Hi, we need a chemical delivery cabinet: it takes isopropyl alcohol (IPA) out of 200 L steel drums and sends it, filtered, to the tools of a chip factory. Customers now carry it in by hand, breathe it, and stop tools when a drum runs dry. I expect 40 cabinets a year. The tools want 20 L/min at 2.5 bar or more at our outlet, filtered to 0.1 micron. Flow mustn't stop for a drum change, which takes up to 15 minutes, or while someone services anything that wears.

Space is 2.85 m wide, 1.65 m deep and 3.2 m high, counting everything that sticks out, with aisles front and back only. The floor takes 1,600 kg with all drums full, and there's no crane in the cleanroom. Drums are 585 x 880 mm, up to 220 kg, with a G2 bung, and come on a trolley with rollers at 345 mm. From above we get air at 5.5 to 7 bar, nitrogen and water at 2 bar, 230 V at 6 A, 24 V standby from the fire panel, G1/2 sprinkler pipes, and exhaust of 300 m³/h at 100 Pa on a 150 mm duct (six holes on 178 mm). A solvent drain runs under the floor. IPA lines use 3/4 inch face seals, gases and small drains 1/2 inch. The room is at 15 to 30 °C.

IPA vapour burns, so IEC 60079 applies. The cabinet must hold a 220 L leak, and make itself safe on a leak, fire, lost exhaust or lost power. Aim for a works cost under 60,000 euros, with up-front spending earned back in the first year. We have sheet metal, machining, tube bending and welding in house, and suppliers for castings, forgings, mouldings, extrusions, printed parts, springs and surface finishing.

# The design

**Keeping the tools fed**

The 15-minute drum change sets the layout. One drum with a buffer tank would need 20 L/min × 15 min = 300 L of buffer, which is more than a drum. So I put two drums side by side: one feeds while the other is changed. Pumps and filters are doubled too, each between two valves, so one can be opened while its twin runs.

Pushing the IPA out with gas would save the pumps, but 2.5 bar on a 585 mm drum lid is about 67 kN, far beyond a thin steel drum. An electric pump puts a motor in the vapour. Air is already there, so I use air-driven double-diaphragm pumps. The working diameter is 110 mm and the clamping plate 60 mm, so the effective area is π/16 × (110 + 60)² = 5,670 mm². A 20 mm stroke moves 0.113 L, and a full cycle 0.227 L. 20 L/min needs 88 cycles a minute; 132 would give 30 L/min, which I take as the ceiling.

Unused flow returns to the drum through a back-pressure valve set at 3 bar, so demand hardly moves the supply pressure. A relief valve opens at 5.8 bar to the solvent drain. The main bore is 15.75 mm in the pipe fittings, or 1.7 m/s at 20 L/min. The return leaves under the liquid through the ring between a 44.45 mm down-pipe and the 25.4 mm dip tube: 882 mm², or 0.57 m/s at 30 L/min, slow enough to limit static charge.

All this passes one G2 bung. Liquid, return and nitrogen meet the dispense head in concentric rings, so the operator can plug it in at any angle and tighten one nut. Nitrogen at 50 mbar replaces the liquid drawn.

**Where the pipework goes**

The main piping runs from 380 to 1,940 mm above the floor. Stacked the same way over the drum bay, whose ceiling is at 1,670 mm, those 1,560 mm would end at 3,230 mm, over the height limit before any roof fitting. It goes behind the drums, on a partition 750 mm from the front. Operators then work from the front aisle and fitters from the rear one. Controls stand at the right, with a narrow column between them and the drums for sampling, scanner and exhaust dial.

Each drum rolls from the trolley onto seven 50 mm rollers whose tops are at 345 mm. The bed stands on a 500 kg load cell, which tells the controller when to change drums. A square bar dropped into notches keeps the drum off the door.

Under everything lies a welded sump. Its floors fall 1:100 to a gutter, and that falls 1:50 to a leak switch and drain. The floors are 2,394 × 1,264 mm in all, with a mean depth of 88 mm below the overflow rim: about 265 L. The gutter adds some and the equipment takes some, so I count on 260 L. The overflow passes 100 L/min of sprinkler water, but the two K 80 sprinklers give 160 L/min together at 1 bar, so it must be widened or doubled before release.

**Vapour and electricity**

Every drive in the wet compartments is pneumatic; sensors there are intrinsically safe or flameproof. The electrical box measures 466 × 1,339 × 250 mm. Built flameproof, it would have to stand an internal explosion of perhaps 8 bar, or 500 kN on its door. I purge it with nitrogen instead. Five volumes are 780 L, so at 20 L/min the mains come on after 40 minutes. Fire and gas detection sits outside the box on the standby supply and keeps watching meanwhile.

Nine diaphragm valves are opened by air and shut by a spring. At 7 bar the liquid lifts with at most 0.7 × (363 + 210) = 401 N; the spring holds 520 N. Air at 5.5 bar on 1,810 mm² gives 995 N against 692 N of spring at full lift. A leak, fire, lost exhaust or the stop button drops a safety relay, which vents all pilots and the pumps' drive air. Lost power does the same.

**Making forty a year**

The cost aim and the quick payback rule out dedicated casting and moulding tools. A cast valve body would still need its seat, bore and sealing faces machined. I use one milled 316L body for all eleven diaphragm valves, including back-pressure and relief: 440 a year, enough for steady batches. Pump chambers and filter heads are turned and milled from 316L, then electropolished. Pump blocks and valve bonnets see air and vapour, so they are anodised aluminium.

The frame is sawn 40 × 40 × 2 mm 304 tube on 40 × 60 base rails, TIG-welded. Skins are laser-cut and folded 304, 1.5 to 2 mm thick to save floor load. Inside bend radii equal the sheet thickness, and flanges stop 0.15 mm short of welded corners. The main 19.05 mm pipes are bent to a 40 mm radius, which saves an elbow and two welds at each corner, and are joined mostly by orbital butt welds.

I buy what others make in quantity: hinges, handles, hand valves, fittings, regulators, load cells, rollers, cartridges, hoses, diaphragms, detectors and controls.

**Order of assembly**

1. Weld frame, sump and most of the skins.
2. Fit feet and castors, then exhaust, roof ports, the electrical box and the front panel of the service column.
3. Mount pumps and valve bodies, and weld the pipes and the sump's drain and overflow. The sump is now closed and can be water-tested. Only then fit the valves' diaphragms and plugs, which heat would spoil, and the filter cartridges.
4. Fit the pneumatics, and close their compartment with the gauge plates once everything behind is tubed.
5. Weld the scale pads to the sump's floor and water-test it again. Fit scales and roller beds. The middle roller goes last, because it covers the bolts to the load cell.
6. Hang the doors, then test pressure, leaks and interlocks, and flush.

**Check against the brief**

The model doesn't yet include the changes required before release: it still has wearing parts on shared lines without the shut-offs and twins they need, the valve island inside the purged box, an overflow too small for both sprinklers, and a signal light, scanner and scanner base without explosion protection.

- Width: met, 2,586 mm over the levelling feet with the doors shut; they open into the aisles.
- Depth: met, 1,466 mm from the stop button's guard to the drain valve's lever.
- Height: met, 2,852 mm at the water elbow.
- Floor load: met on estimate. My first figure was 850 kg with empty drums; adding up the pieces gives nearer 990 kg. With two drums at the full 220 kg that is about 1,390 kg.
- No crane: to be tested. About 950 kg on six castors averages 158 kg each, but on an uneven floor one castor can bear all that its row does. I estimate the front row's share at 55%, or 520 kg, so each castor has twin wheels and is rated for 600 kg, which would cover a share of 63%. The plates that hold them are 12 mm thick. With 520 kg on wheels 90 mm behind the base rail, a plate 190 mm wide sees about 100 N/mm²; at 8 mm it would see 227 and yield.
- 20 L/min at 2.5 bar: to be tested. Displacement suffices and the loop holds 3 bar, but losses to the outlet are unmeasured.
- 0.1 micron: met by the cartridge's rating.
- Uninterrupted flow: drum, pump and filter changes are covered by their twins. The pulsation damper, the flow meter and all eleven diaphragm valves open onto shared lines, one air filter, one pilot air regulator and one valve island serve both pumps, and one nitrogen filter serves both drums and the purge, whose regulator has no twin either, so servicing any of those stops the flow: missed there. Before release, every part that wears must shut off from the running lines, with a twin where flow or safety can't do without it, so that one relief valve always guards the line. The valve island must leave the purged box, as opening that cuts the power, and get explosion-protected pilots. Space, mass and cost are to be worked out.
- Drums: size, bung and trolley height met. Stations are designed for 250 kg; a load test is due, above all with the drum on the first roller, 270 mm off the load cell's middle.
- Leak of 220 L: met, 260 L.
- Exhaust: 300 m³/h is 4.8 m/s in the duct; the 100 Pa is to be tested.
- Services and connections: met as given; the overflow needs a drain line besides, 76.1 mm as drawn and wider or doubled to take both sprinklers, which is open until the buyer agrees to lay it.
- Room temperature of 15 to 30 °C: to be tested, above all inside the closed electrical box.
- IEC 60079 and safe shutdown: to be tested and certified. The signal light, the scanner and its base sit on the front of the compartment that holds the sample line, and aren't explosion-protected; they must be replaced by types that are, unless the zoning shows they can stay.
- Cost and payback: not costed; parts, labour and up-front spending have yet to be priced. The shared valve body, folded sheet and absence of casting tools serve them.

Two more weaknesses stay open. Suction is the tightest part of the circuit: I estimate 29 kPa of loss at 20 L/min but 63 kPa at 30, of 98 available. The pump's pulsation has to be added to that sum, and the suction line widened if too little is left. And each restart after lost purge costs 40 minutes. I must ask the buyer whether the tools can wait that long; if not, the purge needs more flow.

design.py (build123d, millimetres) builds the pieces and their assembly, and ends with product, the parts list, where each made piece names the folder of its shop programs. Its other words: bodies: what moves as one, the first standing still; joins: how the copies of a body hold; joints: a tree, each at 0 in the pose drawn; stops: copies that meet at the end of a range; loops: pins that close a linkage; springs: their two ends; order: each copy with the way it comes from, and how far; show: about six seconds of the product at work; slings: cloth or cord fast to two bodies; carries: the load of its use; yearly: how many are made in a year; spec: the ratings, loads, sizes and flows of such a product; drives: what moves each axis; tools: tool points with their payload; harnesses: wires and cables with their ends, holds and runs, cut to length. Part 1 of 8:

FILE: design.py
"""Dual-drum IPA delivery cabinet. x runs from its left side, y back from its front face, z up from the floor."""

import math
from collections import namedtuple

from build123d import *


# ---- Body
WIDTH, DEPTH = 2550, 1350
UNDER, SILL, HEAD, TOP = 115, 315, 1658, 2065  # underside, door sill, head of the tall doors, top of the frame
TUBE, TUBE_WALL, TUBE_R, BASE_H = 40, 2, 4, 60
SKIN, PANEL, BRACKET = 1.5, 2, 3  # sheet thicknesses; every inside bend radius is one thickness
SEAM = 0.15  # each flange stops this short of a welded corner
BASE, LINTEL, ROOF = UNDER + BASE_H, TOP - TUBE, TOP + SKIN
SPAN, SIDE_SPAN = WIDTH - 2 * TUBE, DEPTH - 2 * TUBE
BAY, ELECTRIC = 1630, 2040  # right jamb of the drum bay, left jamb of the electrical door
MID = (TUBE + BAY) / 2
WALL_Y, SHELF = 750, 1670  # front of the partition, top of the drum bay's ceiling
INNER_POSTS = (65, MID, BAY + TUBE / 2, 2 * BAY + TUBE - MID)
REAR_OPENING = (SPAN - 2 * TUBE) / 3
WALL_RAIL_Z = 660  # backs the pump shelves
WALL_SLOT, WALL_SLOT_PITCH, WALL_SLOT_COUNT, WALL_VENTS = (10, 45), (32, 68), (8, 3), [(222, 1445), (1448, 1130)]  # middles, (x, z)
SUMP_FRONT = TUBE + PANEL
SUMP_DEPTH = DEPTH - TUBE - SUMP_FRONT
SUMP_BACK, SUMP_INSIDE = DEPTH - TUBE - PANEL, SUMP_DEPTH - 2 * PANEL  # inner face of its rear wall, and from there to the front one
FLOOR_FALL, GUTTER_FALL, SUMP_END_H, FLASHING_SLOPE = 1 / 100, 1 / 50, 115, 15  # both floors fall to the gutter, and that to the rear
FLOOR_SLOPE, GUTTER_SLOPE = (math.degrees(math.atan(fall)) for fall in (FLOOR_FALL, GUTTER_FALL))
GUTTER_X, GUTTER_W, GUTTER_Z = 985, 80, 130  # z: its underside at the rear
POST_MITRES = [math.copysign(FLOOR_SLOPE, x - GUTTER_X) for x in INNER_POSTS]
DRAIN_Z, LEAK_TAB_Z = GUTTER_Z + 10, 170  # the drain's bore is level with the gutter's floor
OVERFLOW_AT, OVERFLOW_PIPE, OVERFLOW_RIM, OVERFLOW_L = (2270, 1150), 76.1, 268, 125  # the sump holds 260 L below its rim
HATCH, ROOF_HATCHES, DIVIDER_HATCH = (460, 380), [(980, 470), (2080, 300)], (320, 1050)  # size; (x, y); (y, z)
HATCH_STUDS = [(i * (HATCH[0] / 2 - 12), j * (HATCH[1] / 2 - 12)) for i in (-1, 1) for j in (-1, 1)]
FOOT_PLATE, FOOT_IN, FOOT_HOLE, CASTOR_AT = (190, 160, 12), 22, 22, (125, 112)
CASTOR_H, CASTOR_WHEEL, CASTOR_TRAIL, CASTOR_STEM, CASTOR_SIDE = 82, 50, 20, 25, 25  # side: middle of each twin wheel from the leg's
BUMPER, BUMPER_Z, BUMPER_PITCH, BUMPER_SCREWS = (42, 115, 14), 222, 240, (-37, 0, 37)
BUMPER_BACKING = (2 * BUMPER_PITCH + 40, 94, 5)
LIFTING_PLUG_T, LIFTING_POINTS = 20, [(x, y) for x in (TUBE / 2, WIDTH - TUBE / 2) for y in (TUBE / 2, DEPTH - TUBE / 2)]
PLANT_EARTH = (2400, 215)  # on the rear plinth
NAME_PLATE, NAME_PLATE_AT = (155, 60), (2423, 2033)
CLEAR = {3: 3.4, 4: 4.5, 5: 5.5, 6: 6.6, 8: 9}  # clearance holes
G18, G14, G38, G12, G1, G2 = 9.73, 13.16, 16.66, 20.96, 33.25, 59.6  # pipe threads, ISO 228
PITCH = {4: 0.7, 5: 0.8, 6: 1, 8: 1.25, 16: 2, G18: 0.907, G14: 1.337, G38: 1.337, G12: 1.814, G1: 2.309, G2: 2.309}
PORT_SEALS = {G18: ("Small port O-ring", 10, 1.5), G14: ("Port O-ring", 14, 1.5), G38: ("Nipple O-ring", 18.6, 2),
              G1: ("Large port O-ring", 35, 2)}  # under the shoulder of a steel fitting: bore, cord
SEAL_SQUEEZE = 0.24
DRILL_POINT = 140
PANEL_NUTS = {12: 16, 16: 20, 20: 24, 25: 30, 32: 38}  # thread: across flats
Gland = namedtuple("Gland", "name thread bore insert")  # its sealing insert has a hole for each cable or tube; they are drawn as one bore
GLANDS = ONE_WAY, MAINS_WAY, TWO_WAY, THREE_WAY, FIVE_WAY, SIX_WAY, TWIN_HOSE, MIXED_HOSE, ONE_SCREEN, PLANT_SCREEN, THREE_SCREENS, FOUR_SCREENS, SIX_SCREENS = (
    Gland("Gland M20", 20, 6, "1 x 6"), Gland("Gland M25", 25, 12, "1 x 12"), Gland("Two-way gland", 25, 12, "2 x 6"),
    Gland("Three-way gland", 25, 13, "3 x 6"), Gland("Five-way gland", 32, 16.5, "5 x 6"),
    Gland("Gland M32", 32, 18, "6 x 6"), Gland("Twin hose gland", 25, 16, "2 x 8"), Gland("Mixed hose gland", 32, 21, "3 x 6 and 3 x 8"),
    Gland("EMC gland", 20, 6, "1 x 6"), Gland("Wide EMC gland", 20, 9, "1 x 9"),  # the EMC glands earth the screens
    Gland("Three-way EMC gland", 25, 13, "3 x 6"), Gland("Four-way EMC gland", 25, 15, "4 x 6"), Gland("Six-way EMC gland", 32, 18, "6 x 6"))
HOSE, WIDE_HOSE, HOSE_SOCKET, FITTING_THREAD = 6, 8, 14, 6  # plastic tube 6 x 4 and 8 x 6, and its push-in fittings
TEE_FITTING_H, TEE_FITTING_BRANCH = 32, (21, 12)  # mouths: of the run; of the branch, out and up
SLIP = 0.1  # a hole is this much over the tube that is welded in it

# ---- Service column
SERVICE_X, SERVICE_W = 1808, 218
SCANNER_Z, SCANNER_H, SCANNER_DEEP = 1358, 300, 100
TAP_Z, TAP_H, TAP_DEEP, TAP_PITCH, TAP_BEHIND, TAP_PORT = 1020, 100, 70, 86, 14, 28  # recess of the sample valves
SAMPLE_Z, SAMPLE_H, SAMPLE_DEEP = 729, 310, 165
TAP_Y = PANEL + TAP_DEEP + TAP_BEHIND
SAMPLE_DUCT, SAMPLE_DUCT_AT = 50.8, (110, 625)  # from the sample box to the drum bay; (y, z)
COLUMN_VENTS = [(SERVICE_X + 15 * k, 620) for k in range(4)]  # slots in the roof, by which room air sweeps down the column to the drum bay
DIAL_Z, DIAL_BEZEL, DIAL_BODY, DIAL_H = 1862, 121, 114, 13
DIAL_COVER, DIAL_SCREWS, ZERO_SCREW, DIAL_READING = -16, [(-39, 0), (39, 0)], (0, -40), 42
LIGHT_AT, LIGHT_CUT, LIGHT_DEEP, LIGHT = (2252, 1864), (122, 250), 22, (82, 212, 38)
LENS_H, LENS_PITCH, LENS_TOP, LENS_FLUTES = 29, 36, 38, range(-30, 31, 12)
CRADLE_Z, CRADLE_T, CRADLE_SCREWS = 1380, 30, [(0, 40), (0, -100)]
SCANNER_NOSE, SCANNER_GRIP, SCANNER_FOOT = 58, 122, (42, 38, 22)  # head and grip from the neck; width, depth and middle of the foot
SCANNER_SOCKET, SOCKET_H = (82, 124), 8  # from the middle of its recess

# ---- Doors
GAP, DOOR_DEEP, REBATE_Y, LIP, NARROW_LIP, SEAL_W, SEAL_T = 3, 25, 29, 22, 14, 11, 6
REBATE_BACK = REBATE_Y + BRACKET
HINGE, HINGE_T, HINGE_HOLE = 50, 5, 15  # square, leaf, screws from the pin and from the middle
LATCH_Y, SPINDLE = REBATE_BACK + 0.1, 8  # cams and rods pass just behind the rebate
LONG_HANDLE, SHORT_HANDLE, PIVOT_IN = (150, 36), (120, 30), 24  # escutcheons; spindle from the top end
CAM_REACH, SHORT_CAM_REACH, CRANK, ROD_W, ROD_BITE, KEEPER, GUIDE_IN = 50, 29, 12.5, 14, 11, (128, 36), 20
GUIDE_SPAN, SHORT_KEEPER, ROD_PASS, ROD_JOG = 200, 30, 6, (340, 440)  # the lower rod: its shank beside its pin, and where it crosses over
CAM_W, CAM_HUB, CAM_CORNER, CAM_DRAW, CAM_RAMP = 20, 44, 4, 2.6, 30
GLASS, GLASS_LAP, GLAZING_T, GLAZING_W, WINDOW_R, WIRE, WIRE_PITCH = 6, 7, 8, 20, 14, 0.6, 20
SLOT, SLOT_PITCH, SLOT_FIRST, SLOT_COUNT, VENT_Y = (10, 85), 26, 29, 7, -480
SHUTTER_TRAVEL, SHUTTER_STUD, STUD_PLATE, STUD_PLATE_T, FRICTION_T = SLOT_PITCH / 2, 225, 22, 1.2, 2
SLOTS = [s * (SLOT_FIRST + k * SLOT_PITCH) for s in (-1, 1) for k in range(SLOT_COUNT)]
Window = namedtuple("Window", "x y w h across up")  # middle on its door, size, screws across and up
Door = namedtuple("Door", "w h hinges handle handle_in handle_y window t", defaults=[SKIN])
TALL = HEAD - SILL
DRUM_OPENING, UPPER_OPENING = (BAY - TUBE, TALL), (MID - 1.5 * TUBE, LINTEL - HEAD - TUBE)
ELECTRIC_OPENING, SAMPLE_OPENING = (WIDTH - TUBE - ELECTRIC, TALL), (SERVICE_W, SAMPLE_H)
BACK_OPENING = (REAR_OPENING, LINTEL - SILL)
DRUM_DOOR = Door((DRUM_OPENING[0] - 3 * GAP) / 2, TALL - 2 * GAP, (-515, 0, 515), LONG_HANDLE, 60, 52, Window(0, 180, 460, 768, 2, 4))
UPPER_DOOR = Door(*(v - 2 * GAP for v in UPPER_OPENING), (-102, 102), SHORT_HANDLE, 52, 0, Window(0, 0, 562, 233, 3, 2))
ELECTRIC_DOOR = Door(*(v - 2 * GAP for v in ELECTRIC_OPENING), DRUM_DOOR.hinges, LONG_HANDLE, 55, 50, None)
SAMPLE_DOOR = Door(*(v - 2 * GAP for v in SAMPLE_OPENING), (-79, 79), SHORT_HANDLE, 30, 0, Window(-10, 0, 102, 218, 2, 2))
REAR_DOOR = Door(*(v - 2 * GAP for v in BACK_OPENING), (-650, 0, 650), LONG_HANDLE, 55, 0, None, PANEL)
TALL_Z, UPPER_Z, REAR_Z = (SILL + HEAD) / 2, (HEAD + TUBE + LINTEL) / 2, (SILL + LINTEL) / 2
ELECTRIC_X = (ELECTRIC + WIDTH - TUBE) / 2
HINGE_IN = HINGE_HOLE - GAP / 2  # hinge screws from the edge of door and of jamb
SCREEN_Y, SCREEN_BEZEL, SCREEN_CUT, SCREEN = 417, (325, 252), (300, 228), (212, 159)  # on the electrical door
SCREEN_BORDER, SCREEN_BED, SCREEN_T, SCREEN_LAMP = 3, 1, 2, (-108, -107)
BOND_Z, BOND_IN, BOND_DEEP = 700, 67, 90  # a door's earth lead: height, stud from its hinged edge, stud behind the face
BUTTON_Y, BUTTON_PITCH, STOP_Y, BUTTON_HOLE, STOP_TRAVEL, RESET_TRAVEL = 190, 82, 82, 22.3, 5, 3

# ---- Pneumatic panel and roof
GAUGE_Y, GAUGE_Z, REGULATOR_Z, ROTAMETER_AT, ROTAMETER_PORTS = 180, 1928, 1800, (150, 1866), 165
GAUGE_PITCH = 160
GAUGE_XS = [MID + s * (220 + GAUGE_PITCH * k) for s in (-1, 1) for k in range(3)]
GAUGE_PANEL, GAUGE_PLATE, GAUGE_WINDOW = (BAY - TUBE - 6, TOP - SHELF), (550, 274), (500, 244)  # each plate comes out by its upper door
GAUGE_PLATE_XS, GAUGE_PLATE_SCREWS = GAUGE_XS[1::3], (528, 258)
DUCT_AT, DUCT, DUCT_T, DUCT_JOINTS, DUCT_BEND, DUCT_RUN = (585, 330), 150, 1, (2187, 2347), 150, 75
DUCT_RISE, DAMPER_Z, QUADRANT_X, QUADRANT_R, DAMPER_LOOP = 28, 2262, 86, 17, (64, 70)
ELBOW_SEAMS = (15, 52, 85)  # its girth welds, in degrees round the bend
DUCT_LIP, DUCT_GASKET_T = (162, BRACKET), 1.6  # the lip at each end of a duct, and the gasket as squeezed between two
DAMPER_SHAFT, SHAFT_HOLE, SHAFT_FLAT, BLADE_SCREW = 10, 10.4, (DUCT - 5, 3), 40  # flat: length, from the axis
DUCT_END = DUCT_GASKET_T / 2 + DUCT_LIP[1]  # from the middle of a joint
GAS_PORTS, GAS_TUBE, GAS_RISER, GAS_VALVE_H = ((1295, 380), (1580, 380)), 12.7, (2612, 200), 76  # air, nitrogen; height and run
WATER_AT, WATER_PIPE, WATER_VALVE, WATER_TOP = (1697, 380), 25, (2100, 2220), 2835
POWER_ENTRY, SIGNAL_ENTRY, POWER_BEND, SIGNAL_BEND = (2462, 250), (2452, 150), 130, 54
UNION_H, UNION_GRIP = 45, 30  # a conduit's union, and how far the conduit is swaged into it
SPRINKLER_PIPE, SPRINKLER_AT, FLAME_AT, VAPOUR_Z = 26.9, (1400, 600), (1000, 620), 410  # in the drum bay; the vapour is sensed below the sill
ALARM_UNIT, ALARM_AT, ALARM_SCREWS, ALARM_ENTRY = (220, 140, 90), (2230, 1930), [(-80, 0), (80, 0)], (2400, 640)  # size; (x, z); in the roof
ALARM_GLAND_PITCH, ALARM_GLAND_H = 34, 25
REAR_SPRINKLER_AT, REAR_VAPOUR_AT, REAR_FLAME_AT = (1250, 1000), (2060, 450), (1100, 1930)  # behind the partition: (x, y); (x, z); (y, z)
SPRINKLER_ZS, DETECTOR_REACH, DETECTOR_NECK, FLAME_DIP = (SHELF - 20, TOP - 50), 70, 14, 35  # dip: of the rear flame detector's view
ROOM_PORT = (1790, 300)  # in the roof: gives dial and exhaust switch the room's pressure
REGULATOR_PORT, REGULATOR_WAYS, FITTING_H = 40, 32, 18  # ports from the axis, and behind the panel; a push-in fitting's mouth
GAS_FILTER = (50, 150)  # diameter, and length over its tips
MANIFOLD_BAR, MANIFOLD_ENDS, MANIFOLD_SOCKET = 25, (-180, 180), 10  # ends from the middle outlet
MANIFOLD_XS, MANIFOLD_Y, MANIFOLD_Z = [x - GAUGE_PITCH - 75 for x in GAUGE_PLATE_XS[::-1]], GAUGE_Y + SKIN + REGULATOR_WAYS, SHELF + MANIFOLD_BAR / 2
TAPPING_D, TAPPING_Z, DIAL_DEEP, DIAL_PORTS, GAUGE_DEEP = 16, 1800, 40, [(-25, 0), (25, 0)], 22
DECK_TRAY, COLUMN_TRAY, DIVIDER_GLANDS = (880, 545), (620, 1060), [(520, 1750, MIXED_HOSE), (590, 1770, SIX_WAY)]  # (x, y); then (y, z)
COIL_X, COIL_YS, COIL_TURN_Z, COIL_D, COIL_PITCH, COIL_TAIL, GUN_Z = 72, (320, 190), 1195, 42, 16, 50, 1400
TRIGGER_Z, TRIGGER_TRAVEL, NOZZLE = 84, 8, (-80, 118)  # on the rinse gun

# ---- Drum stations
STATIONS, STATION_Y = (MID - 380, MID + 380), 390  # a standby drum stands in the right one
DRUM_D, DRUM_H, BUNG = 585, 880, (-40, -216)  # 200 L tight-head drum, bung G2
ROLLER_D, ROLLER_L, ROLLER_PITCH, ROLLER_COUNT, ROLLER_Z = 50, 600, 90, 7, 320
ROLLER_YS = [(k - (ROLLER_COUNT - 1) / 2) * ROLLER_PITCH for k in range(ROLLER_COUNT)]
CELL, CELL_HOLES, CELL_ROWS = (191, 75, 75), (51.5, 76.5), (-25, 25)
SCALE_PAD, SCALE_PAD_PLATE, SCALE_BASE, SCALE_BOLTS, CELL_SPACER = (260, 150, 10), 12, (260, 180, 8), (220, 125), 4
OVERLOAD_X, OVERLOAD_GAP = sum(CELL_HOLES) / 2, 0.8  # a set screw under the live end of the cell
BED_T, BED_L, BED_NOSE, BED_H, BED_RIB = 5, 630, 25, 85, (10, 50)  # its nose takes the stop bar
CELL_Z = BASE + PANEL + SCALE_PAD[2] + SCALE_BASE[2] + CELL_SPACER
BED_Z, DRUM_Z = CELL_Z + CELL[2] + CELL_SPACER, ROLLER_Z + ROLLER_D / 2
BUNG_Z = DRUM_Z + DRUM_H - 3
HEAD_PLUG, HEAD_D, HEAD_SEAT, HEAD_TOP, HEAD_PORT, HEAD_FLAT, HEAD_COLLAR, NUT_THREAD = 60, 78, 58, 136, 109, 36, 85, 90  # heights over the bung
NIPPLE_D, NIPPLE_BORE, NIPPLE_TOP, NIPPLE_RING, NIPPLE_WAYS = 22, 17, 46, 41, (6, 34, 10)  # ways: size, circle, count
DIP_TUBE, DIP_TOP, DIP_FOOT, DOWN_PIPE, DOWN_TOP, DOWN_FOOT = 25.4, -40, 25, 44.45, -20, 85  # feet: over the rollers
INSERT_FOOT, INSERT_FLOOR, INSERT_STEP, INSERT_NECK, SPANNER_Z = -15, 20, 42, 84, 24
HEAD_NOSE, HEAD_STEP, NOSE_RING, HEAD_RING, HEAD_CHAMBER, FLAT_BELOW = 28, 46, 35, 51, 30, 23  # a port's flat begins so far under it
POPPET_D, POPPET_SEAT, POPPET_H, POPPET_WEB, POPPET_PORT, POPPET_PORTS, ADAPTER_IN = 24.6, 52, 32, (15, 19), 10, (9.5, 24.5), 15
PORT_DEEP, STUD_L, NUT_D, NUT_FLUTES = 8, 12, 104, (10, 110, 8)  # stud: G1/4 and G3/8, ISO 1179; flutes: size, circle, count
Port = namedtuple("Port", "way thread deep floor")  # its way out, depth of thread, and floor from the axis
HEAD_PORTS = RETURN_PORT, NITROGEN_PORT, BREAKER_PORT = Port(Vector(1, 0), G38, STUD_L + 3, 18.8), Port(Vector(-1, 0), G18, PORT_DEEP, 23), Port(Vector(0, -1), G18, PORT_DEEP, 23)
RETURN_WAY, RETURN_WAYS, HEAD_VENT = 9, [(20.7, -5), (20.7, 5)], (5, 32.8, 26)  # vent: size, and from the axis at the step and at the port
INSERT_VENTS, INSERT_GALLERY, INSERT_MOUTH = (4, 68, 6), (73, 6, 12), 50  # size, circle, count; size and heights
HOLSTER_AT, HOLSTER_TURN, HOLSTER_Z, HOLSTER_H, HOLSTER_REACH = (-28, -110), 45, 1245, 40, 68  # from the station; z: underside of its cup
HOLSTER_W, HOLSTER_T = 56, 5  # its hanger
STOP_BAR, STOP_BAR_WALL, STOP_BAR_L, STOP_BAR_SLOT, STOP_NOTCH = 30, 3, 630, (8, 5), 19  # box section; slots in it, notches in the bed
STOP_BAR_Y, BED_FLANGE_X = -(DRUM_D + STOP_BAR) / 2, (ROLLER_L + BED_T) / 2
CHIME_R, CHIME_T, DRUM_STUD_Z = DRUM_D / 2 - 5, 6, 1325  # the rim that the earthing clamp grips, and its stud
BLANKET_AT, BLANKET_BLOCK, GAS_WAY, GAS_CHAMBER = (-160, -110), ((-46, 58), 25, 60), 7, 44  # from the station; ends, width, height
VENT_Z, GAS_POPPET, GAS_POPPET_PORTS, GAS_POPPET_TAIL, GAS_LIFT = -44, 22, (3, 5.5), (8.2, 5), 3  # ports: size, height; tail: size, bore
GAS_TAIL_PORT, GAS_TAIL_PORT_ZS, BLANKET_SWITCH_X, BLANKET_SWITCH_H = 4, (26, 31), -31, 56

# ---- Process module
PIPE, PIPE_R, SMALL_TUBE, BORE = 19.05, 40, 6.35, 15.75  # bore: of valves and fittings
PIPE_WALL, GAS_WALL = 1.6, 1.2
PIPE_BORE = PIPE - 2 * PIPE_WALL
Union = namedtuple("Union", "thread pitch bore flats nut hose")
LARGE, SMALL = Union(31.75, 1.411, BORE, 38, 26, PIPE), Union(22.23, 1.814, GAS_TUBE - 2 * GAS_WALL, 27, 22.4, GAS_TUBE)  # face seal 3/4 and 1/2
MALE, ENGAGE, STUB, GLAND = 30, 14, 22, 40  # male end's height, thread in its nut, stub behind a bulkhead, gland's length
HOSE_WALL, HOSE_SEAT = 1.5, 20
PIPE_Y = WALL_Y + PANEL + 100  # the plane of all pipes
TEE, VALVE, LEG, DROP, FILTER, METER = 40, 45, 80, 125, 80, 80  # middle or corner to weld
SUCTION_XS = [x + BUNG[0] for x in STATIONS]
RETURN_OFFSET = 220
RETURN_XS = [x + RETURN_OFFSET for x in SUCTION_XS]
SUCTION_Z, RETURN_Z, HEADER_Z, UPPER_FILTER_Z, SUPPLY_Z = 1590, BUNG_Z + HEAD_PORT, 380, 1740, 1940
PUMP_XS, PUMP_D, CHAMBER_D, PUMP_PCD, BLOCK_HALF, CHAMBER_T, CHAMBER_FLAT, RIB_W = (1480, 1760), 150, 160, 136, 45, 52, 74.5, 52
DIAPHRAGM_D, DIAPHRAGM_T, DIAPHRAGM_SEAT, WORKING_D, PLATE_D, ROD_D, BUSH_D, STROKE = 126, 2, 1.6, 110, 60, 16, 24, 20
CONVOLUTION, BEAD, BUSH_PLAY = 6, (4.5, 3), 0.15  # height of a pump diaphragm's fold; width and height of its rim bead; the press fit takes half of the play
BEAD_GROOVE = (DIAPHRAGM_D + 0.4, DIAPHRAGM_D - 2 * BEAD[0] - 0.4)
CHECK_Z, CHECK_D, CHECK_BORE, CHECK_OFFSET, SEAT_H, CAGE_H, BALL_D = 32, 26, 15, 4, 6.5, 26, 19.05
BALL_LIFTS, SEAT_RING, CHECK_LEAD_IN, TAKE_OFF, TAKE_OFF_Y = {"inlet": 4.5, "outlet": 7}, 3.5, (0.7, 2), 16, 39  # lead-in: wide and deep
MANIFOLD_BORE, MANIFOLD_PORT, MANIFOLD_OFFSET, GASKET_HOLE = 19, 18, 3, 22
MANIFOLD_H, MANIFOLD_SCREW, GASKET_T, SPIGOT_H, PUMP_FEET, PAD_T, SHELF_T, AIR_FLAT = 24, 20, 1, 26, (90, 36), 6, 4, 44
CHAMBER_DEEP, MANIFOLD_THREAD, SPIGOT_SLOT = 20, 17, 50
CHECK_X, ROD_HALF = BLOCK_HALF + CHECK_Z, BLOCK_HALF - BRACKET
PUMP_PORT = CHAMBER_FLAT + GASKET_T + MANIFOLD_H + SPIGOT_H
PUMP_Z = HEADER_Z + LEG + 2 * VALVE + GLAND + PUMP_PORT
DISCHARGE_Z = PUMP_Z + PUMP_PORT + GLAND + 2 * VALVE + LEG
RISER_X = PUMP_XS[1] + 6 * TEE
OUTLET_X = RISER_X + TEE + 4 * VALVE + 2 * FILTER + LEG
RETURN_TOP = RETURN_Z + DROP + 2 * VALVE
LOOP_Z = RETURN_TOP + 4 * TEE
RELIEF_X, RELIEF_OUTLET, RELIEF_RUNS, RELIEF_SLOPE = RETURN_XS[1] + 2 * TEE + 2 * VALVE, (1235, 1240), (1230, 480), 3  # heights of its two cross runs
SAMPLE_X, SAMPLE_DROP_Y = SERVICE_X - TAP_PITCH / 2, 650
LOOP_X = SAMPLE_X + 2 * TEE
SUPPLY_X = SAMPLE_X - TEE - 2 * METER - 4 * VALVE - LEG
VALVE_W, VALVE_BACK, VALVE_FACE, VALVE_SCREWS, SEAT_Z, WEB_Z, LIFT = 60, 16, 37, 48, 17, 24, 4  # heights from the pipe's axis
BONNET_D, BONNET_SPIGOT, BONNET_TOP, CYLINDER_D, STEM_D, PISTON_Z, PISTON_H, PILOT_Z, SPRING_L = 58, 52, 109, 50, 14, 52, 10, 48.5, 42
CAP_IN, CAP_T, CAP_POST, CYLINDER_FLOOR, SETTING_SPRING_L, TIE_THREAD, MOUNT_THREAD = 5, 10, 22, 45, 34, 20, 15  # threads: depth in the body
CAP_SPIGOT, CAP_R, CAP_VENT, SETTING_VENT = CYLINDER_D - 0.2, 6, (0, -20), (0, -12)
CAP_SKIRT, SPRING_PLATE_T, PILOT_SPOT, VALVE_FOLD = (48, 34), 4, (12, 0.7), 2  # skirt: outside and bore; spot face: size and depth
SETTING_SCREW = 25  # its length; the head meets the lock nut before the spring is solid
WEEP_Y, WEEP_Z = -15, 40.5  # vents the room behind a valve's diaphragm, and shows when that leaks
SEAT_BORE, SEAT_D, MOAT_D, MOAT_Z, INLET_END, OUTLET_END = 20, 23, 40, 10.5, 2, 15
OUTLET_WAY = (8.2, 100, -3)  # a curved slot in the moat's floor: width, degrees, floor
BUSH_FLANGE, BUSH_RING, AIR_FLOOR, AIR_WAYS, AIR_SCREWS, BLOCK_FLANGE, CHAMBER_FLANGE = 40, 18, 27, (26, 12), 15, 12, 24
FILTER_D, FILTER_HEAD, BOWL_D, BOWL_L, BOWL_RIM, CARTRIDGE, SOCKET_222, FILTER_WAY = 110, (-35, 22), 88.9, 252, 8, (68, 254), 44.5, 32
BOWL_GROOVE, BOWL_FLUTES, BOWL_NUT_TOP = (89, 97, 2.3), (10, FILTER_D + 19, 6), BOWL_RIM + 14
PLUG_RINGS, BOWL_FOOT, BOWL_WELL, BOWL_SLOT, BLEED_PORT = (5.5, 12), 16, 6, (10, 78), (26, 13)  # port: from the stem, and height
WASTE_AT, WASTE_ENDS, WASTE_PORTS = (2348, 400), (-85, 85), [(30 * k, 0) for k in range(-2, 3)]  # its manifold, (x, z)
WASTE_OUTLET, SAMPLE_OUTLET, WASTE_RUN_Z, SAMPLE_SLOPE = (2130, 1240), (SAMPLE_X + TAP_PITCH, 1240), 270, 2
SAMPLE_FALL = (SAMPLE_OUTLET[1] - TAP_Y) * math.tan(math.radians(SAMPLE_SLOPE))
HANGER, HANGER_EAR, HANGER_PLATE = (30, 20), 21, 50  # ring across flats, and length; screws from the pipe
DAMPER_NECK, DAMPER_BLEED = 44, (19, 19.5, 29)  # spot face of its bleed port: size, from the axis, height
DAMPER_FACE, DAMPER_TOP, DAMPER_DISH = 72, 45, [(WORKING_D / 2, -DIAPHRAGM_SEAT), (35, -19), (BORE / 2, -22)]  # dish: (r, z) from the face
TRAY_W, TRAY_H, TRAY_LENGTHS, TRAY_PITCH, TRAY_LANE = 70, 40, (1250, 250), 100, 12
UPRIGHT_TRAY, TOP_TRAY, LOW_TRAY, SUMP_TRAY = (1955, 1200), (1180, 1820), (1700, 430), (1045, 235)  # middles, (x, z)
WASTE_TRAY, RISER_TRAY, BAY_TRAY = (WASTE_AT[0] + TRAY_LANE, UPRIGHT_TRAY[1]), (1980, 1395), (MID - 70, 1035)
ROOF_TRAY, ROOF_TIE, BRIDGE_TRAY, WALL_TIE = (1050, 1130), (1870, 950), (500, 1700), (1810, 770)  # (x, y); (x, y); (y, z); (x, z)
TIE_PANEL, TIE_PANEL_AT, TIE_ROWS = (350, 450), (1975, 550), (350, 450, 550)  # height and length; (x, z); y
WALL_GLANDS = [(1950, 410, SIX_WAY), (1950, 480, FIVE_WAY), (1705, 870, TWIN_HOSE), (1810, 1890, TWO_WAY), (1880, 720, ONE_WAY), (2060, 560, ONE_WAY),
               (1880, 1990, THREE_WAY), (2400, 1990, ONE_WAY)]  # (x, z)
SHELF_GLANDS = [(MID, 340, TWO_WAY), (BAY_TRAY[0] + TRAY_LANE, 660, ONE_WAY)]  # (x, y)

# ---- Electrical box
BOX = (ELECTRIC_OPENING[0] - 4, TALL - 4, 250)
BOX_BACK = REBATE_BACK + BOX[2]
BACK_PLATE, BACK_PLATE_SCREWS, BEARER_H = (410, 1260), (300, 1230), 22
RAIL_L, RAIL_SCREWS, RAIL_YS, ENTRY_Z, ENTRY_DEEP = 320, 300, (490, 285, 70, -150), 25, 9
TRUNK_YS, TRUNK, TRUNK_WALL, TRUNK_SLOT, TRUNK_PITCH, TRUNK_BARB = (400, 170, -30), (40, 60), 1.5, 8, 20, 0.5
UPRIGHT_AT, UPRIGHT_L = ((RAIL_L + TRUNK[0]) / 2 + 2, 30), 780
BOARD, BOARD_R, BOARD_HOLES, BOARD_AT, STANDOFF_H = (120, 100, 1.6), 3, (110, 90), (45, -320), 10
BOARD_PLUGS, BOARD_SOCKET_X = {"J1": 30, "J2": -10}, -18  # along its right edge; along its lower edge
ISLAND, ISLAND_SCREWS, ISLAND_AT, ISLAND_VALVES, ISLAND_PITCH = (280, 90), [(-132, 0), (132, 0)], (20, -480), 12, 19
ISLAND_OUTLETS, ISLAND_SUPPLY, ISLAND_SOCKET, ISLAND_MOUTH = [(-57, -32), (57, -32)], (0, -32), (100, -32), 42  # each outlet couples six tubes
ISLAND_DECK, ISLAND_EXHAUST, CLINCH_HOLE = 28, (-100, -32), 6.4
TOP_GLANDS = [(-125, 55, MAINS_WAY), (-90, 22, ONE_SCREEN), (-70, 58, ONE_SCREEN), (-38, 22, PLANT_SCREEN), (0, 22, PLANT_SCREEN), (65, -30, TWO_WAY)]  # (x, y)
SIDE_GLANDS = [(130, 410, SIX_WAY), (130, 480, FIVE_WAY), (130, 535, ONE_WAY), (220, 635, SIX_SCREENS), (220, 585, FOUR_SCREENS), (220, 685, THREE_SCREENS)]  # (y, z)
PURGE_INLET, PURGE_VENT, PURGE_REFERENCE, SWITCH_PORT, BOX_SWITCH_Z = (90, 575), (170, 55), (105, -30), 80, 800
PURGE_BODY, PURGE_LEADS, EXHAUST_PORTS = (120, 120, 90), ((17, 38, 110), (-80, 38, 65)), [(-7, 0), (7, 0)]  # leads: mains in, and out
RJ45, POWER_SOCKET, D_SUB = (11.9, 6.9, 14), (10.4, 8.6, 9), (25.3, 8.4, 7)  # mouth and depth: IEC 60603-7, header 5.08, DA-15
PLC_SOCKET, SCREEN_SOCKETS, SCREEN_SOCKET_Z, CONTACT_Z = (40, 0), (125, 45), -30, -36
DOOR_SENSOR, REAR_SENSOR, LEAK_SENSOR, METER_PLUG, SENSOR_IN = (41.5, -42), (28, -42), (-35, 37), (50, 75), 140  # a shut door is 2 from its sensor
TIE_MOUNT, EARTH_COLLAR, LUG_T, M12_STUB = (28, 6), 3, 1, 12

X, Y, Z = Vector(1, 0, 0), Vector(0, 1, 0), Vector(0, 0, 1)
ADD, CUT = Mode.ADD, Mode.SUBTRACT


# ======================================================================== Features, each added to the part being built


def block(xs, ys, zs, mode=ADD):
    """A box; each size is (from, to), or a width about zero."""
    spans = [sorted(s) if isinstance(s, tuple) else (-s / 2, s / 2) for s in (xs, ys, zs)]
    with Locations(tuple(a for a, b in spans)):
        Box(*(b - a for a, b in spans), align=Align.MIN, mode=mode)


def rod(d, start, end, mode=ADD):
    way = Vector(end) - Vector(start)
    with Locations(Plane(start, z_dir=way)):
        Cylinder(d / 2, way.length, align=(Align.CENTER, Align.CENTER, Align.MIN), mode=mode)


def disc(d, z0, z1, at=((0, 0),), mode=ADD):
    with Locations(*[(x, y, (z0 + z1) / 2) for x, y in at]):
        Cylinder(d / 2, abs(z1 - z0), mode=mode)


def drill(d, at=((0, 0),), z0=-12, z1=12):
    disc(d, z0, z1, at, CUT)


def pad(w, h, r, z0, z1, at=((0, 0),), mode=ADD):
    """Rectangles with corners of radius r, or slots if r is half their width."""
    with BuildSketch(Plane.XY.offset(z0)) as outline:
        with Locations(*at):
            if 2 * r >= min(w, h):
                SlotOverall(max(w, h), min(w, h), rotation=90 * (h > w))
            elif r:
                RectangleRounded(w, h, r)
            else:
                Rectangle(w, h)
    extrude(outline.sketch, z1 - z0, dir=Z, mode=mode)


def cut_out(w, h, r, at=((0, 0),), z0=-12, z1=12):
    pad(w, h, r, z0, z1, at, CUT)


def hexagon(flats, z0, z1, mode=ADD, plane=Plane.XY):
    with BuildSketch(plane.offset(z0)) as outline:
        RegularPolygon(flats / 2, 6, major_radius=False)
    extrude(outline.sketch, z1 - z0, dir=plane.z_dir, mode=mode)


def turn(*profile, mode=ADD):
    """The closed profile of (r, z) revolved about z; a third figure chamfers that corner."""
    with BuildSketch(Plane.XZ) as half:
        with BuildLine():
            Polyline(*[corner[:2] for corner in profile], close=True)
        make_face()
        for r, z, size in (corner for corner in profile if len(corner) > 2):
            chamfer(half.vertices().sort_by_distance((r, z, 0))[0], size)
    revolve(half.sketch, Axis.Z, mode=mode)


def groove(r, root, z0, z1):
    """The four corners of a square groove in a turned profile."""
    return (r, z0), (root, z0), (root, z1), (r, z1)


def relief(r, root, z0, z1):
    """A thread that ends at z0 runs out at 45 degrees into a groove, as far as the shoulder at z1."""
    return (r, z0), (root, z0 + math.copysign(r - root, z1 - z0)), (root, z1)


def convoluted(bore, inner, outer, rim, t, high):
    """A diaphragm on z = 0, with one moulded fold between the diameters inner and outer."""
    with BuildSketch(Plane.XZ) as half:
        with BuildLine():
            for z in (0, t):
                ThreePointArc((inner / 2, z), ((inner + outer) / 4, z + high), (outer / 2, z))
            for fold, edge in ((inner, bore), (outer, rim)):
                Polyline((fold / 2, 0), (edge / 2, 0), (edge / 2, t), (fold / 2, t))
        make_face()
    revolve(half.sketch, Axis.Z)


def core_size(thread):
    return round(thread - PITCH[thread], 1)


def blind_hole(d, start, end):
    rod(d, start, end, CUT)
    with Locations(Plane(end, z_dir=Vector(end) - Vector(start))):
        Cone(d / 2, 0, d / 2 / math.tan(math.radians(DRILL_POINT / 2)), align=(Align.CENTER, Align.CENTER, Align.MIN), mode=CUT)


def tapped_hole(thread, mouth, way, depth):
    """Drilled two pitches deeper than it is tapped."""
    rod(thread, mouth, Vector(mouth) + way * depth, CUT)
    blind_hole(core_size(thread), mouth, Vector(mouth) + way * (depth + 2 * PITCH[thread]))


def flange(edge, out, length, deep, t, wings=0):
    """A flange folded down from a sheet whose outer face is z = 0; edge is the middle of its outer corner."""
    plane = Plane(Vector(*edge, -2 * t) - out * 2 * t, x_dir=out, z_dir=out.cross(Z))
    with BuildSketch(plane) as bend:
        Circle(2 * t)
        Circle(t, mode=CUT)
        Rectangle(2 * t, 2 * t, align=Align.MIN, mode=Mode.INTERSECT)
    extrude(bend.sketch, length / 2, both=True)
    with BuildSketch(plane) as leg:
        with Locations((t, 0)):
            Rectangle(t, deep - 2 * t, align=(Align.MIN, Align.MAX))
    extrude(leg.sketch, length / 2 + wings, both=True)


def tray(w, h, deep, t):
    """Sheet with four flanges that meet edge to edge."""
    block(w - 4 * t, h - 4 * t, (-t, 0))
    for s in (-1, 1):
        flange((s * w / 2, 0), X * s, h - 4 * t, deep, t, t - SEAM)
        flange((0, s * h / 2), Y * s, w - 4 * t, deep, t, t - SEAM)


def channel(w, h, deep, t):
    """Sheet with flanges at its left and right."""
    block(w - 4 * t, h, (-t, 0))
    for s in (-1, 1):
        flange((s * w / 2, 0), X * s, h, deep, t)


def swept(path, d, bore):
    with BuildSketch(Plane(path @ 0, z_dir=path % 0)) as ring:
        Circle(d / 2)
        if bore:
            Circle(bore / 2, mode=CUT)
    sweep(ring.sketch, path)


def bent(points, d, bore, radius):
    with BuildLine() as path:
        FilletPolyline(*points, radius=radius)
    swept(path.wire(), d, bore)


def corners(w, h, x=0, y=0):
    return [(x + i * w / 2, y + j * h / 2) for i in (-1, 1) for j in (-1, 1)]


def circle_of(d, count, start=0):
    turns = [math.radians(start + k * 360 / count) for k in range(count)]
    return [(d / 2 * math.cos(a), d / 2 * math.sin(a)) for a in turns]


def ring(outer, bore, h):
    with BuildPart() as part:
        disc(outer, 0, h)
        drill(bore, z0=0, z1=h)
    return part.part


# ======================================================================== Standard parts

CAP_HEADS = {5: (8.5, 4), 6: (10, 5), 8: (13, 6)}  # head, key
BUTTON_HEADS = {3: (5.7, 1.65, 2), 4: (7.6, 2.2, 2.5), 5: (9.5, 2.75, 3), 8: (14, 4.4, 5)}  # head, height, key


def cap_screw(d, length):
    head, key = CAP_HEADS[d]
    with BuildPart() as part:
        disc(head, 0, d)
        disc(d, -length, 0)
        hexagon(key, d / 2, d, CUT)
    return part.part


def button_screw(d, length):
    head, high, key = BUTTON_HEADS[d]
    with BuildPart() as part:
        turn((0, -length), (d / 2, -length), (d / 2, 0), (head / 2, 0), (head / 2, 0.25 * high), (0.3 * head, high), (0, high))
        hexagon(key, 0.4 * high, high, CUT)
    return part.part


def set_screw(d, length):
    with BuildPart() as part:
        disc(d, -length, 0)
        hexagon(d / 2, -3, 0, CUT)
    return part.part


def hex_bolt(d, length, flats=13, high=5.3):
    with BuildPart() as part:
        hexagon(flats, 0, high)
        disc(d, -length, 0)
    return part.part


def nut(d, flats, high, collar=0):
    with BuildPart() as part:
        hexagon(flats, 0, high)
        if collar:
            disc(flats - 0.8, high, high + collar)
        drill(d, z0=0, z1=high + collar)
    return part.part


def o_ring(bore, cord):
    with BuildPart() as part:
        Torus((bore + cord) / 2, cord / 2)
    return part.part


def seal_groove(thread):
    """In the shoulder at z = 0 of a fitting with a parallel thread, for the O-ring that seals it on the port's face, ISO 1179."""
    _, bore, cord = PORT_SEALS[thread]
    turn(*groove(bore / 2 - 0.05, bore / 2 + 1.3 * cord, 0, (1 - SEAL_SQUEEZE) * cord), mode=CUT)


def clinch_stud(d, length):
    with BuildPart() as part:
        disc(d, 0, length)
    return part.part


def make_plate_stud():
    with BuildPart() as part:
        disc(STUD_PLATE, 0, STUD_PLATE_T)
        disc(4, 0, 12)
    return part.part


def make_hinge_screw():
    with BuildPart() as part:
        turn((0, -16), (2.5, -16), (2.5, -3.1), (5.6, 0), (0, 0))
        hexagon(3, -2.2, 0, CUT)
    return part.part


def make_clinch_nut():
    with BuildPart() as part:
        disc(8.7, 0, 2)
        disc(CLINCH_HOLE, -0.9, 0)
        drill(5)
    return part.part


def push_in(thread, flats, tube=HOSE):
    with BuildPart() as part:
        disc(thread, -3.5 if thread < 6 else -FITTING_THREAD, 0)
        hexagon(flats, 0, 9)
        disc(flats - 1, 9, FITTING_H)
        drill(tube, z0=FITTING_H - HOSE_SOCKET, z1=FITTING_H)
        drill(min(tube - 2, thread - 2.5))
    return part.part


def make_tee_fitting():
    """One tube leaves along z, the other along x."""
    top, (side, z) = TEE_FITTING_H, TEE_FITTING_BRANCH
    with BuildPart() as part:
        disc(5, -3.5, 0)
        hexagon(10, 0, 5)
        disc(9.6, 5, top)
        rod(9, (0, 0, z), (side, 0, z))
        drill(HOSE, z0=top - HOSE_SOCKET, z1=top)
        rod(HOSE, (side - HOSE_SOCKET, 0, z), (side, 0, z), CUT)
        rod(3, (0, 0, z), (side, 0, z), CUT)
        drill(2.5, z1=top)
    return part.part


def make_blanking_plug():
    with BuildPart() as part:
        disc(G14, -PORT_DEEP, 0)
        disc(18, 0, 4)
        hexagon(6, -2, 4, CUT)
    return part.part


def make_silencer():
    with BuildPart() as part:
        turn((0, -FITTING_THREAD), (G14 / 2, -FITTING_THREAD), (G14 / 2, 5), (5, 26, 1), (0, 26))
        hexagon(16, 0, 5)
        drill(GAS_WAY, z1=21)
        for way in (X, Y):
            rod(4, way * -8 + Z * 14, way * 8 + Z * 14, CUT)
    return part.part


# ======================================================================== Frame and skins


def frame_tube(length, h=TUBE, tapped=()):
    """Box section along z; tapped: (x, z) of M5 holes in its -y wall."""
    with BuildPart() as part:
        with BuildSketch():
            RectangleRounded(TUBE, h, TUBE_R)
            RectangleRounded(TUBE - 2 * TUBE_WALL, h - 2 * TUBE_WALL, TUBE_R - TUBE_WALL, mode=CUT)
        extrude(amount=length)
        for x, z in tapped:
            rod(5, (x, -h / 2, z), (x, 0, z), CUT)
    return part.part


def hinge_heights(*doors):
    """Heights of the hinge screws of doors, each given with the height of its middle."""
    return [z + y + s * HINGE_HOLE for door, z in doors for y in door.hinges for s in (-1, 1)]


def hinge_post(foot, top, side, *doors):
    """A post with doors hung on its right (1) or left (-1), as seen from outside."""
    return frame_tube(top - foot, tapped=[(side * (TUBE / 2 - HINGE_IN), z - foot) for z in hinge_heights(*doors)])


BAY_DOORS = ((DRUM_DOOR, TALL_Z), (UPPER_DOOR, UPPER_Z))


def make_front_left_post():
    return hinge_post(UNDER, TOP, 1, *BAY_DOORS)


def make_front_right_post():
    return hinge_post(UNDER, TOP, -1, (ELECTRIC_DOOR, TALL_Z))


def make_rear_right_post():
    return hinge_post(UNDER, TOP, 1, (REAR_DOOR, REAR_Z))


def make_rear_left_post():
    return frame_tube(TOP - UNDER)


def make_rear_door_post():
    return hinge_post(SILL, LINTEL, 1, (REAR_DOOR, REAR_Z))


def make_bay_post():
    return hinge_post(SILL, LINTEL, -1, *BAY_DOORS)


def make_jamb_post():
    return frame_tube(LINTEL - SILL)


def floor_z(x):
    """The underside of the sump's floor, which is level with the top of the base under the middle of each station."""
    return BASE + FLOOR_FALL * (STATIONS[0] - x if x < GUTTER_X else x - STATIONS[1])


def inner_post(k):
    """Its foot is sawn to the fall of the sump's floor."""
    with BuildPart() as part:
        with Locations((0, 0, -1)):
            add(frame_tube(LINTEL - floor_z(INNER_POSTS[k]) - PANEL + 1))
        split(bisect_by=Plane.XY.rotated((0, -POST_MITRES[k], 0)))
    return part.part


def make_left_inner_post():
    return inner_post(0)


def make_middle_inner_post():
    return inner_post(1)


def make_divider_post():
    return inner_post(2)


def make_right_inner_post():
    return inner_post(3)


RAIL_DRAIN = Vector(0, DRAIN_Z - UNDER - BASE_H / 2, GUTTER_X - TUBE)


def make_base_rail():
    """The stud of the middle foot rises through it into the sill strut, so the foot winds up clear of the castors. At the rear, the sump's drain crosses it."""
    with BuildPart() as part:
        add(frame_tube(SPAN, BASE_H))
        rod(FOOT_HOLE, (0, -BASE_H, BAY - FOOT_IN), (0, BASE_H, BAY - FOOT_IN), CUT)
        rod(FOOT_HOLE, RAIL_DRAIN - X * TUBE, RAIL_DRAIN + X * TUBE, CUT)
    return part.part


def make_base_side_rail():
    return frame_tube(SIDE_SPAN, BASE_H)


def make_base_cross_rail():
    return frame_tube(SUMP_DEPTH, BASE_H)


def make_long_rail():
    return frame_tube(SPAN)


def make_sill_strut():
    return frame_tube(SILL - TUBE - BASE)


def make_top_side_rail():
    return frame_tube(SIDE_SPAN)


def make_bay_rail():
    return frame_tube(BAY - TUBE)


def make_column_top_rail():
    return frame_tube(WIDTH - TUBE - BAY)


def make_top_cross_rail():
    return frame_tube(WALL_Y - TUBE - SUMP_FRONT)


def make_electrical_header():
    return frame_tube(ELECTRIC_OPENING[0])


def make_mullion():
    return frame_tube(UPPER_OPENING[1])


def make_wall_rail():
    return frame_tube(INNER_POSTS[2] - MID - TUBE)


def make_lifting_plug():
    """Welded into the top of a corner post; takes an M16 eye bolt while the cabinet is rigged."""
    side = TUBE - 2 * TUBE_WALL - 2 * SEAM
    with BuildPart() as part:
        pad(side, side, TUBE_R - TUBE_WALL, -LIFTING_PLUG_T, 0)
        drill(16, z0=-LIFTING_PLUG_T)
    return part.part


def make_foot_plate():
    w, d, t = FOOT_PLATE
    with BuildPart() as part:
        pad(w, d, TUBE_R, -t / 2, t / 2, [(w / 2, d / 2)])
        drill(16, [(FOOT_IN, FOOT_IN)])
        drill(20, [CASTOR_AT])
    return part.part


def make_levelling_foot():
    with BuildPart() as part:
        turn((0, 5), (40, 5), (40, 11), (34, 18), (13, 30), (11, 38), (8, 38), (8, 145), (0, 145))
        hexagon(22, 38, 50)
        disc(78, 0, 5)  # its bonded rubber pad
    return part.part

def make_castor_fork():
    """Its one leg stands between the twin wheels."""
    axle = CASTOR_WHEEL / 2 - CASTOR_H
    with BuildPart() as part:
        disc(20, 0, CASTOR_STEM)
        hexagon(30, -6, 0)
        disc(58, -20, -6)
        with BuildSketch(Plane.XZ):
            Polygon((-18, -18), (CASTOR_TRAIL - 12, axle - 14), (CASTOR_TRAIL + 16, axle - 14), (18, -18), align=None)
        extrude(amount=6, both=True)
        rod(16, (CASTOR_TRAIL, -50, axle), (CASTOR_TRAIL, 50, axle))
        for way in (-Y, Y):
            hexagon(24, 44, 50, plane=Plane((CASTOR_TRAIL, 0, axle), z_dir=way))
    return part.part


def make_castor_wheel():
    with BuildPart() as part:
        disc(CASTOR_WHEEL, -18.5, 18.5)
        fillet(part.edges().filter_by(GeomType.CIRCLE), 4)
        drill(16.1, z0=-20, z1=20)
    return part.part


GUTTER = Pos(GUTTER_X, SUMP_BACK, GUTTER_Z) * Rot(-GUTTER_SLOPE, 0, 0)
GUTTER_LIPS = [GUTTER_X + s * (GUTTER_W / 2 - PANEL) for s in (-1, 1)]  # where the floors end


def sump_floor(run, holes=()):
    """Welded between the two walls. It lies face down, with x from its turned-up end toward the gutter."""
    with BuildPart() as part:
        block((2 * PANEL, run * math.hypot(1, FLOOR_FALL)), SUMP_INSIDE, (-PANEL, 0))
        flange((0, 0), -X, SUMP_INSIDE, SUMP_END_H, PANEL)
        for d, (x, y) in holes:
            drill(d, [((WIDTH - TUBE - x) * math.hypot(1, FLOOR_FALL), y - SUMP_BACK + SUMP_INSIDE / 2)])
    return part.part


def make_left_sump_floor():
    return sump_floor(GUTTER_LIPS[0] - TUBE)


def make_right_sump_floor():
    outlets = [(PIPE + 0.35, RELIEF_OUTLET), (GAS_TUBE + 0.3, WASTE_OUTLET), (GAS_TUBE + 0.3, SAMPLE_OUTLET), (OVERFLOW_PIPE + SLIP, OVERFLOW_AT)]
    return sump_floor(WIDTH - TUBE - GUTTER_LIPS[1], outlets)


def make_sump_gutter():
    """Lies face down, with y = 0 at its deep end. Its sides are cut level, to carry the floors."""
    with BuildPart() as part:
        channel(GUTTER_W, 2 * SUMP_DEPTH, BASE_H, PANEL)
        with Locations(Rot(-GUTTER_SLOPE, 0, 0)):
            for ys in ((0, DEPTH), (-DEPTH, -SUMP_INSIDE)):
                block(2 * GUTTER_W, ys, 4 * BASE_H, CUT)
            for s, lip in zip((1, -1), GUTTER_LIPS):
                block((0, s * GUTTER_W), 2 * DEPTH, (GUTTER_Z - floor_z(lip), -2 * BASE_H), CUT)
    return part.part


def make_sump_wall():
    """Its lower edge follows the floors, and shuts the end of the gutter. The hole takes the drain at the deep end, and lies under the shallow one."""
    left, a, b, right, low = TUBE, GUTTER_X - GUTTER_W / 2, GUTTER_X + GUTTER_W / 2, WIDTH - TUBE, GUTTER_Z - 6
    with BuildPart() as part:
        with BuildSketch():
            Polygon((left, SILL), (left, floor_z(left)), (a, floor_z(a)), (a, low), (b, low), (b, floor_z(b)), (right, floor_z(right)), (right, SILL), align=None)
        extrude(amount=-PANEL)
        drill(PIPE + SLIP, [(GUTTER_X, DRAIN_Z)])
    return part.part


def make_sump_flashing():
    """Leads what runs down a side panel over the end of the sump, at x = 0. Its corners clear the sump's walls."""
    w = (TUBE + FLOOR_FALL * SUMP_END_H) / math.cos(math.radians(FLASHING_SLOPE + FLOOR_SLOPE))
    length = SIDE_SPAN - 2 * (PANEL + SEAM)
    with BuildPart() as part:
        pad(w, length, BRACKET, 0, PANEL, [(-w / 2, 0)])
        cut_out(8, 2 * PANEL, 0, [(0, s * length / 2) for s in (-1, 1)])
    return part.part


def make_overflow_ferrule():
    """Stands in the sump's floor with its rim at z = 0, and passes 100 L/min of sprinkler water. Its foot is a clamp ferrule, ISO 2852."""
    r, foot = OVERFLOW_PIPE / 2, -OVERFLOW_L
    with BuildPart() as part:
        turn((r - PIPE_WALL, foot), (45.5, foot), (45.5, foot + 2.85), (r, foot + 5.5), (r, 0), (r - PIPE_WALL, 0))
        with Locations((0, 0, foot - 0.8)):
            Torus(41.75, 2.4, mode=CUT)
    return part.part


BUMPER_XS = [x + k * BUMPER_PITCH for x in STATIONS for k in (-1, 0, 1)]


def make_plinth():
    with BuildPart() as part:
        block((TUBE, WIDTH - TUBE), (UNDER, SILL), (-PANEL, 0))
        drill(CLEAR[5], [(x, BUMPER_Z + z) for x in BUMPER_XS for z in BUMPER_SCREWS])
    return part.part


def make_bumper_backing():
    """Stiffens the plinth behind the three bumpers of a station, and takes their screws."""
    w, h, t = BUMPER_BACKING
    with BuildPart() as part:
        pad(w, h, 5, -t, 0)
        drill(5, [(k * BUMPER_PITCH, z) for k in (-1, 0, 1) for z in BUMPER_SCREWS])
    return part.part


def make_rear_plinth():
    with BuildPart() as part:
        block(SPAN, (UNDER, SILL - GAP), (0, SKIN))
        drill(PIPE + SLIP, [(WIDTH / 2 - GUTTER_X, DRAIN_Z)])
    return part.part


def make_bumper():
    """Takes the knock of the drum trolley."""
    w, h, t = BUMPER
    with BuildPart() as part:
        pad(w, h, 10, 0, t)
        chamfer(part.edges().group_by(Axis.Z)[-1], 2)
        with Locations(*[(0, z, t) for z in BUMPER_SCREWS]):
            CounterBoreHole(CLEAR[5] / 2, 10, t / 2)
    return part.part


def make_side_panel():
    with BuildPart() as part:
        tray(SIDE_SPAN, LINTEL - BASE, DOOR_DEEP, PANEL)
    return part.part


def make_service_panel():
    w, h = LIGHT_CUT
    with BuildPart() as part:
        block((BAY, ELECTRIC), (SILL + 2, TOP), (-PANEL, 0))
        block((ELECTRIC, WIDTH - TUBE), (HEAD, TOP), (-PANEL, 0))
        cut_out(SERVICE_W, SCANNER_H, 12, [(SERVICE_X, SCANNER_Z)])
        cut_out(SERVICE_W, TAP_H, 12, [(SERVICE_X, TAP_Z)])
        cut_out(SERVICE_W, SAMPLE_H, 0, [(SERVICE_X, SAMPLE_Z)])
        drill(DIAL_BODY + 1, [(SERVICE_X, DIAL_Z)])
        with BuildSketch():
            with Locations(LIGHT_AT):
                SlotOverall(h, 1.2 * w, rotation=90)
                Rectangle(w, h + 2, mode=Mode.INTERSECT)
        extrude(amount=-PANEL, mode=CUT)
        drill(CLEAR[5], [(BAY + HINGE_IN, z) for z in hinge_heights(*BAY_DOORS)])
        drill(5, [(SERVICE_X - SERVICE_W / 2 - HINGE_IN, z) for z in hinge_heights((SAMPLE_DOOR, SAMPLE_Z))])
    return part.part


def make_scanner_recess():
    with BuildPart() as part:
        tray(SERVICE_W + 2 * SKIN, SCANNER_H + 2 * SKIN, SCANNER_DEEP, SKIN)
        drill(12.2, [(-SCANNER_SOCKET[0], SCANNER_SOCKET[1])])
        drill(CLEAR[4], [(x, y + CRADLE_Z - SCANNER_Z) for x, y in CRADLE_SCREWS])
    return part.part


def make_valve_recess():
    with BuildPart() as part:
        tray(SERVICE_W + 2 * SKIN, TAP_H + 2 * SKIN, TAP_DEEP, SKIN)
        drill(16.3, [(s * TAP_PITCH / 2, 0) for s in (-1, 1)])
    return part.part


def make_sample_box():
    """A duct low in its side draws the vapour off to the exhausted drum bay."""
    y, z = SAMPLE_DUCT_AT
    duct = Vector(0, z - SAMPLE_Z, y - PANEL - SAMPLE_DEEP)
    with BuildPart() as part:
        channel(SERVICE_W + 2 * SKIN, SAMPLE_H, SAMPLE_DEEP, SKIN)
        rod(SAMPLE_DUCT + SLIP, duct, duct + X * SERVICE_W, CUT)
    return part.part


def make_sample_box_end():
    """The hole takes the spout in the top, and leads to the drain in the floor."""
    with BuildPart() as part:
        block(SERVICE_W + 2 * SKIN, (PANEL, PANEL + SAMPLE_DEEP), (0, SKIN))
        drill(SMALL.bore, [(TAP_PITCH / 2, TAP_Y)])
    return part.part


def make_sample_duct():
    return ring(SAMPLE_DUCT, SAMPLE_DUCT - 2 * PIPE_WALL, SERVICE_X - SERVICE_W / 2 - BAY + SKIN)
